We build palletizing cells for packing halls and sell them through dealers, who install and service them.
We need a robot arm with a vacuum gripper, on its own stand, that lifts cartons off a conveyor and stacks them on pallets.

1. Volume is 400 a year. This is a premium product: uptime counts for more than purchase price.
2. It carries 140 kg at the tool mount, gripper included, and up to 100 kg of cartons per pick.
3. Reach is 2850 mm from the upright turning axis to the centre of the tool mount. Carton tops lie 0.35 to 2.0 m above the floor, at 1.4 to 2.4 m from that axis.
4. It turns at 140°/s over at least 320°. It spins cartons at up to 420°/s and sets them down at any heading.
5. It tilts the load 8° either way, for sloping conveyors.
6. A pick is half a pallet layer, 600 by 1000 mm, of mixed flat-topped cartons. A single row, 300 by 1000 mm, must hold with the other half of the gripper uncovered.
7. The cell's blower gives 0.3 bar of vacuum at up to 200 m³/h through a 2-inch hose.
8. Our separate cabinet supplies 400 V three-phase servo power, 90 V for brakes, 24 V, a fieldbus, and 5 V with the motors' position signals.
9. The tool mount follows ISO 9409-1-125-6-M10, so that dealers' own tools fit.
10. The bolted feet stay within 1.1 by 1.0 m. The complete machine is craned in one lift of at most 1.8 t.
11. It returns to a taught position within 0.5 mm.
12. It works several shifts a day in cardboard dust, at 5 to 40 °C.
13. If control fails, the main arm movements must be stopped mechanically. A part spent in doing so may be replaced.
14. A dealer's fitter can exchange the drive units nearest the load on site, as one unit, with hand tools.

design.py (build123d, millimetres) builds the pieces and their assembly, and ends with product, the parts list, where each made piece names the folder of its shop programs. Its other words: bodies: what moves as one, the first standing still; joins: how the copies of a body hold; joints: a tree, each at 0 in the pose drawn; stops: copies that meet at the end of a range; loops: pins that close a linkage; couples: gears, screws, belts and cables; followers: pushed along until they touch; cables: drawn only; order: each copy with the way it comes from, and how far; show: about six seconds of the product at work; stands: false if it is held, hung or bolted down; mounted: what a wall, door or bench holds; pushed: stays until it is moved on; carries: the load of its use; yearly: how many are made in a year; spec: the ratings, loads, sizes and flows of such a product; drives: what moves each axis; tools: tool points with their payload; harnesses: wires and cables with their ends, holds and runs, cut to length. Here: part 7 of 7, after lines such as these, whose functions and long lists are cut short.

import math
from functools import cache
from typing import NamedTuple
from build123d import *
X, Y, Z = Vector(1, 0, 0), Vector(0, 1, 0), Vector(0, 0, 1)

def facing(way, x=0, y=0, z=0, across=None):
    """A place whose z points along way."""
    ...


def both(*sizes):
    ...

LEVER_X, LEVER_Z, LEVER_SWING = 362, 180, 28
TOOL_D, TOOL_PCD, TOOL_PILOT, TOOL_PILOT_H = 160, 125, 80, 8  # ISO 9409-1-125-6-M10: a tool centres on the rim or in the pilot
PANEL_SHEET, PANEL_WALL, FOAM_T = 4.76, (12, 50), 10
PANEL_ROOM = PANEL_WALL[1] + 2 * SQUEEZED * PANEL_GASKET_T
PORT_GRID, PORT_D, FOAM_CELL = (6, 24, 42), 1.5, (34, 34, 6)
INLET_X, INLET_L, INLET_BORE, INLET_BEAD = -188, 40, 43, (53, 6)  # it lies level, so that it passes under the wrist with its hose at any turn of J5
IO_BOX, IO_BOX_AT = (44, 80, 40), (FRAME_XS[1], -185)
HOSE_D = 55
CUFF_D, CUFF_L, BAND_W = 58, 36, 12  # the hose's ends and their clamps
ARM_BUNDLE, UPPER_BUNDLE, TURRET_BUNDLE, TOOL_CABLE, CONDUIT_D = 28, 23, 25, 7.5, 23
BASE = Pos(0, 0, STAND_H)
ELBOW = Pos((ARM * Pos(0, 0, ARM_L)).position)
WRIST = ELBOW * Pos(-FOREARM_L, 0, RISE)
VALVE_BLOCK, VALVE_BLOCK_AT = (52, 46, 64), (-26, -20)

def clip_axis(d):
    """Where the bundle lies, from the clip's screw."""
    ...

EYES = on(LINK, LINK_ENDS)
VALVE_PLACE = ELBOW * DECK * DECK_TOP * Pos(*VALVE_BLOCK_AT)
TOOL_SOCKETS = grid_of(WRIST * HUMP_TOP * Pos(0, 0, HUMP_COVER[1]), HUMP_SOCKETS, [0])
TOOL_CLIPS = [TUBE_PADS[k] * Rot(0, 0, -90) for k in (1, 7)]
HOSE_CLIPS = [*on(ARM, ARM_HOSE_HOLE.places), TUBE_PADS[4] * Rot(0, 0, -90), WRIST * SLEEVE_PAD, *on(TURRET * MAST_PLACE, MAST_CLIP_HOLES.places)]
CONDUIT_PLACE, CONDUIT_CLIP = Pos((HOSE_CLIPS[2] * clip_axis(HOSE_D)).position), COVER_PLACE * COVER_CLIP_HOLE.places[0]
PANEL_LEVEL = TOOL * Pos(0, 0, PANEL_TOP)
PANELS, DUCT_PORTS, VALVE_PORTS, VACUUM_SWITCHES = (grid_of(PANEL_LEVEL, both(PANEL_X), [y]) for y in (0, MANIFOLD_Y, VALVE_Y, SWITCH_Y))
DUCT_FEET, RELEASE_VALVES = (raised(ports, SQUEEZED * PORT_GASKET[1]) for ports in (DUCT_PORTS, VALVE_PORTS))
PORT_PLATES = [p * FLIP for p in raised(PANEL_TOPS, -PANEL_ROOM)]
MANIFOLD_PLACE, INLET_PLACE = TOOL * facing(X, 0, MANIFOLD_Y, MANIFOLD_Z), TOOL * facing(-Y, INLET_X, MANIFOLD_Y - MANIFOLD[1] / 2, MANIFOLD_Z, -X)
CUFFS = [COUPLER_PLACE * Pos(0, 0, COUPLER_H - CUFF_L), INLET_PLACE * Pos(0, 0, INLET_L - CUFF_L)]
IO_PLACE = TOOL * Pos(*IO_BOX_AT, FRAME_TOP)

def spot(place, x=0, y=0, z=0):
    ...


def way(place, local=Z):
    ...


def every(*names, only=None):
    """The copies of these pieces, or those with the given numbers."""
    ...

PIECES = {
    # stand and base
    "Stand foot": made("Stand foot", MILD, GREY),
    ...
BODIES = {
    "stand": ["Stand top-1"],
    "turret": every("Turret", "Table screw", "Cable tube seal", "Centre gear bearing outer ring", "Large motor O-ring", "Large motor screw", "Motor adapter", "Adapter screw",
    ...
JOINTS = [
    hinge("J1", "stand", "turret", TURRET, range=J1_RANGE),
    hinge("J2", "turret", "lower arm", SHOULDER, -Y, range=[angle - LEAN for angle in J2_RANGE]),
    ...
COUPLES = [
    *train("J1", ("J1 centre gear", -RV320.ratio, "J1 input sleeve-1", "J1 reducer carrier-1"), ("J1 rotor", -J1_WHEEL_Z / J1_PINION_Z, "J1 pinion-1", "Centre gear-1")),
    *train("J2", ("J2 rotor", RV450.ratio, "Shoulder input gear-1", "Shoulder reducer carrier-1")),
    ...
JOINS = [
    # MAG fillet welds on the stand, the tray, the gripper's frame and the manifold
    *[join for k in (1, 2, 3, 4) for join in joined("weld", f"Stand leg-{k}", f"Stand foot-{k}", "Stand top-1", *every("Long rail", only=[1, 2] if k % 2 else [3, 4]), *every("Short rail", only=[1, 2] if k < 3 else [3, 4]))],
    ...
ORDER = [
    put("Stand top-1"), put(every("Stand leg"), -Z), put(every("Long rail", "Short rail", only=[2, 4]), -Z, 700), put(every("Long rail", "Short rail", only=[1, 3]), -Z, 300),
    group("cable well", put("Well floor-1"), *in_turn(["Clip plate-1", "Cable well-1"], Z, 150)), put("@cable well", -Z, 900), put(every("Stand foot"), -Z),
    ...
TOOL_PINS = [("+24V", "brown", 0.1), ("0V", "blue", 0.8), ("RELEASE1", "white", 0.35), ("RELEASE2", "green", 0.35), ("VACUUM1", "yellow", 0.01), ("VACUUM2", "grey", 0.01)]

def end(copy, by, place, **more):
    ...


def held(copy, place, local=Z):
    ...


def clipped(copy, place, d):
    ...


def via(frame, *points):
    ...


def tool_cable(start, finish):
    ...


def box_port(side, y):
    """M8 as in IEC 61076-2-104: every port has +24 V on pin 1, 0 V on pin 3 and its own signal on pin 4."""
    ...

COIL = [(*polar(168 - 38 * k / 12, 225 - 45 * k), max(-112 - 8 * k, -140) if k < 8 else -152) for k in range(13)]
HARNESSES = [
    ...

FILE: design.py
    {"name": "Forearm", "after": "Hump cover screw-4",
     "ends": {"block": end("Valve block-1", "M12 8", VALVE_PLACE * facing(-X, -VALVE_BLOCK[0] / 2, 10, 16)), "hump": end("Tool socket-2", "M12 8", TOOL_SOCKETS[1] * Pos(0, 0, 16), exit=[1, 0, 0])},
     "holds": {"rear": clipped("Tool cable clip-1", TOOL_CLIPS[0], TOOL_CABLE), "front": clipped("Tool cable clip-2", TOOL_CLIPS[1], TOOL_CABLE)},
     "runs": [["block", 225, "rear", 695, "front", 235, "hump"]],
     "cables": [tool_cable("block", "hump")]},
    {"name": "Hump", "after": "Small lock nut-3",
     "ends": {name: end(f"Tool socket-{k}", "solder", TOOL_SOCKETS[k - 1] * Pos(0, 0, -8) * Rot(180, 0, 90), pitch=2) for name, k in (("arm", 2), ("tool", 1))},
     "runs": [["arm", 50, "tool"]],
     "wires": [[net, f"arm.{pin}", f"tool.{pin}", f"AWG24 {colour}", amps] for pin, (net, colour, amps) in enumerate(TOOL_PINS, 1)]},
    {"name": "Gripper", "after": "Duct screw-8",
     "ends": {"hump": end("Tool socket-1", "M12 8", TOOL_SOCKETS[0] * Pos(0, 0, 16)), "box": end("Junction box-1", "M12 8", IO_PLACE * facing(Y, 0, IO_BOX[1] / 2, 27))},
     "holds": {"arch": {"at": spot(WRIST, 150, -15, 226), "along": [0.7, 0.7, 0]}, "sleeve": held("Conduit fitting-1", CONDUIT_PLACE) | {"after": "Duct screw-8"}, "wrist": clipped("Conduit clip-1", CONDUIT_CLIP, CONDUIT_D)},
     "runs": [["hump", 215, *via(WRIST, (280, 5, 212)), "arch"], {"via": ["arch", 255, *via(WRIST, (140, -70, 195)), "sleeve"], "cover": "grey conduit 14"},
              {"via": ["sleeve", 510, *via(WRIST, (215, -110, -85), (225, -210, -95), (120, -205, -95)), "wrist"], "cover": "conduit 17"},
              {"via": ["wrist", 1660, *via(WRIST, *COIL), "box"], "cover": "conduit 17"}],
     "cables": [tool_cable("hump", "box")]},
    *[{"name": f"Release valve {k}",
       "ends": {"box": box_port(side, -22), "valve": end(f"Release valve-{k}", "M8 4", RELEASE_VALVES[k - 1] * facing(Y, 0, 19, 90))},
       "runs": [["box", length, "valve"]],
       "cables": [{"kind": "3x0.25 cable", "d": 4.2, "from": "box", "to": "valve", "cores": [[f"RELEASE{k}", "4", "4", "black", 0.35], ["0V", "3", "3", "blue", 0.35]]}]}
      for k, side, length in ((1, -1, 270), (2, 1, 115))],
    *[{"name": f"Vacuum switch {k}",
       "ends": {"box": box_port(side, 22), "switch": end(f"Vacuum switch-{k}", "M8 4", VACUUM_SWITCHES[k - 1] * Pos(0, 0, 34))},
       "runs": [["box", length, "switch"]],
       "cables": [{"kind": "3x0.25 cable", "d": 4.2, "from": "box", "to": "switch", "cores": [["+24V", "1", "1", "brown", 0.05], [f"VACUUM{k}", "4", "4", "black", 0.01], ["0V", "3", "3", "blue", 0.05]]}]}
      for k, side, length in ((1, -1, 255), (2, 1, 65))],
]


def hose_through(body, frame, *stations):
    return [[body, spot(frame, *at), way(frame, Vector(heading).normalized())] for at, heading in stations]


def hose_in_clip(body, k, heading):
    return hose_through(body, HOSE_CLIPS[k] * clip_axis(HOSE_D), ((0, 0, 0), heading))


# The wire-stiffened suction hose is slung outside the arm. A slack loop of 1.6 m, from the coupler to the mast on the turret, wraps round the base with J1
# Its cuffs and four clips hold it; the stations between them hang free and go with the nearest link
# Between the mast and the lower arm 1750 mm of it hang free, and bend on 200 mm or more over the whole of J2.
# It crosses the elbow in a bow of 1020 mm on the far side, of which the longest reach takes 900.
# J5's range is the robot's own. The hose has no swivel and winds round the wrist, so the cell sets the controller's axis limits to -120 and 240 degrees: one full turn, which sets cartons down any way round
CABLES = [{"d": HOSE_D, "finish": "#e6d29a plastic", "through": [
    *hose_through("stand", CUFFS[0], ((0, 0, CUFF_L), Z), ((0, 120, 140), Y), ((0, 250, -180), -Z), ((-50, 200, -440), (-1, -1, 0))),
    *hose_through("turret", BASE, ((250, 430, -120), (0, -1, 8)), ((260, 370, 260), (0, -1, 5))), *hose_in_clip("turret", 3, -Y), *hose_in_clip("turret", 4, -Y),
    *hose_through("turret", ELBOW, ((860, 290, -680), (-1, -0.5, 6)), ((720, 210, -365), (-3, 0, 2))),
    *hose_through("lower arm", ELBOW, ((350, 200, -325), (-4, 0, -1)), ((160, 290, -440), (-2, 0, 0))), *hose_in_clip("lower arm", 0, -Y),
    *hose_through("forearm", ELBOW, ((-72, 250, 50), (-1, 1, 4)), ((-190, 230, 205), (-4, -1.5, 2.5)), ((-420, 80, 275), (-2, -1, 0))), *hose_in_clip("forearm", 1, -Y),
    *hose_through("forearm", WRIST, ((690, -108, 22), (-3, -2, -4)), ((450, -200, -240), -X), ((290, -200, -110), (-1, 0, 1)), ((100, -200, -22), (-1, 0, 0.1))),
    *hose_through("gripper", WRIST, ((-165, -115, -26), (-3, 4, -0.5)), ((-208, 30, -95), (0, 4, -3))), *hose_through("gripper", INLET_PLACE, ((0, 0, INLET_L), -Z))]}]

# ================================================================ one cycle: down on the cartons, up, round to the pallet, down, and back
def pose(turn, reach, lift, spin, seconds):
    return {"move": {"J1": turn, "J2": reach, "J3": lift, "J4": lift, "J5": spin}, "seconds": seconds}


product = {
    "name": "Five-axis palletizing robot with a two-panel vacuum gripper",
    "yearly": 400,
    "pieces": PIECES,
    "bodies": BODIES,
    "joins": JOINS,
    "joints": JOINTS,
    "loops": [{"between": ["rear link", "forearm"], "at": spot(EYES[1]), "axis": [0, 1, 0]}],
    "couples": COUPLES,
    "followers": [{"joint": "stop lever", "between": ["Stop lever-1", "Stop sleeve-1"], "pushed": True}],
    "stops": [{"joint": "stop lever", "at": angle, "between": ["Stop lever-1", "Base-1"]} for angle in both(LEVER_SWING)],
    # rated: the motor's torque through its ratio at 80% (70% in the wrist); peak: the amplifier's limit, which reducer and gears bear.
    # Within the controller's limits, weight and payload ask 4030 N m of J2 and 2990 N m of J3 at most.
    "drives": [
        {"joint": "J1", "by": ["Large motor stator-1", "Large motor rotor-1"], "rated": 3000, "peak": 7840, "speed": 140, "brake": True},
        {"joint": "J2", "by": ["Large motor stator-2", "Large motor rotor-2"], "rated": 4100, "peak": 11000, "speed": 115, "brake": True},
        {"joint": "J3", "by": ["Large motor stator-3", "Large motor rotor-3"], "rated": 4100, "peak": 11000, "speed": 135, "brake": True},
        {"joint": "J4", "by": ["Wrist motor stator-1", "Wrist motor rotor-1"], "rated": 550, "peak": 1300, "speed": 135, "brake": True},
        {"joint": "J5", "by": ["Wrist motor stator-2", "Wrist motor rotor-2"], "rated": 300, "peak": 1020, "speed": 420, "brake": True, "with": "J4"},
    ],
    "tools": [{"on": "Tool flange-1", "at": spot(PANEL_LEVEL, 0, 0, -2 * PANEL_SHEET - PANEL_ROOM - FOAM_T), "payload_kg": 100}],  # cartons: 140 kg at the flange, less the gripper of 40 kg
    "harnesses": HARNESSES,
    "cables": CABLES,
    "order": ORDER,
    "show": [pose(0, 1, -7, 0, 0.7), pose(0, -12, 4, 0, 0.9), pose(95, -5, -5, 90, 1.4), pose(95, 42, -58, 180, 1.5), pose(95, 0, -8, 90, 1.2), pose(0, 0, 0, 0, 1.3)],
    "carries": [{"on": every("Port plate"), "newtons": 1000}],
    "stands": False,
    "mounted": every("Stand foot"),  # on sixteen M20 anchors, inside the cell's fence, whose gates open the stop circuit
    "spec": {
        "grams": 1_565_000,  # the robot's 1200 kg, with an estimated 45 kg for gripper and hose and 320 kg for the stand
        "mates": [["Tool flange-1", f"PCD {TOOL_PCD}"]],
        # the pressure is 0.3 bar below the air's
        "flows": [{"of": "air", "bar": 0.3, "in": spot(plate, PORT_GRID[2] / 2, PORT_GRID[2] / 2, PANEL_SHEET / 2), "out": spot(INLET_PLACE, 0, 0, INLET_L / 2), "bore": PORT_D - 0.2} for plate in PORT_PLATES],
    },
}
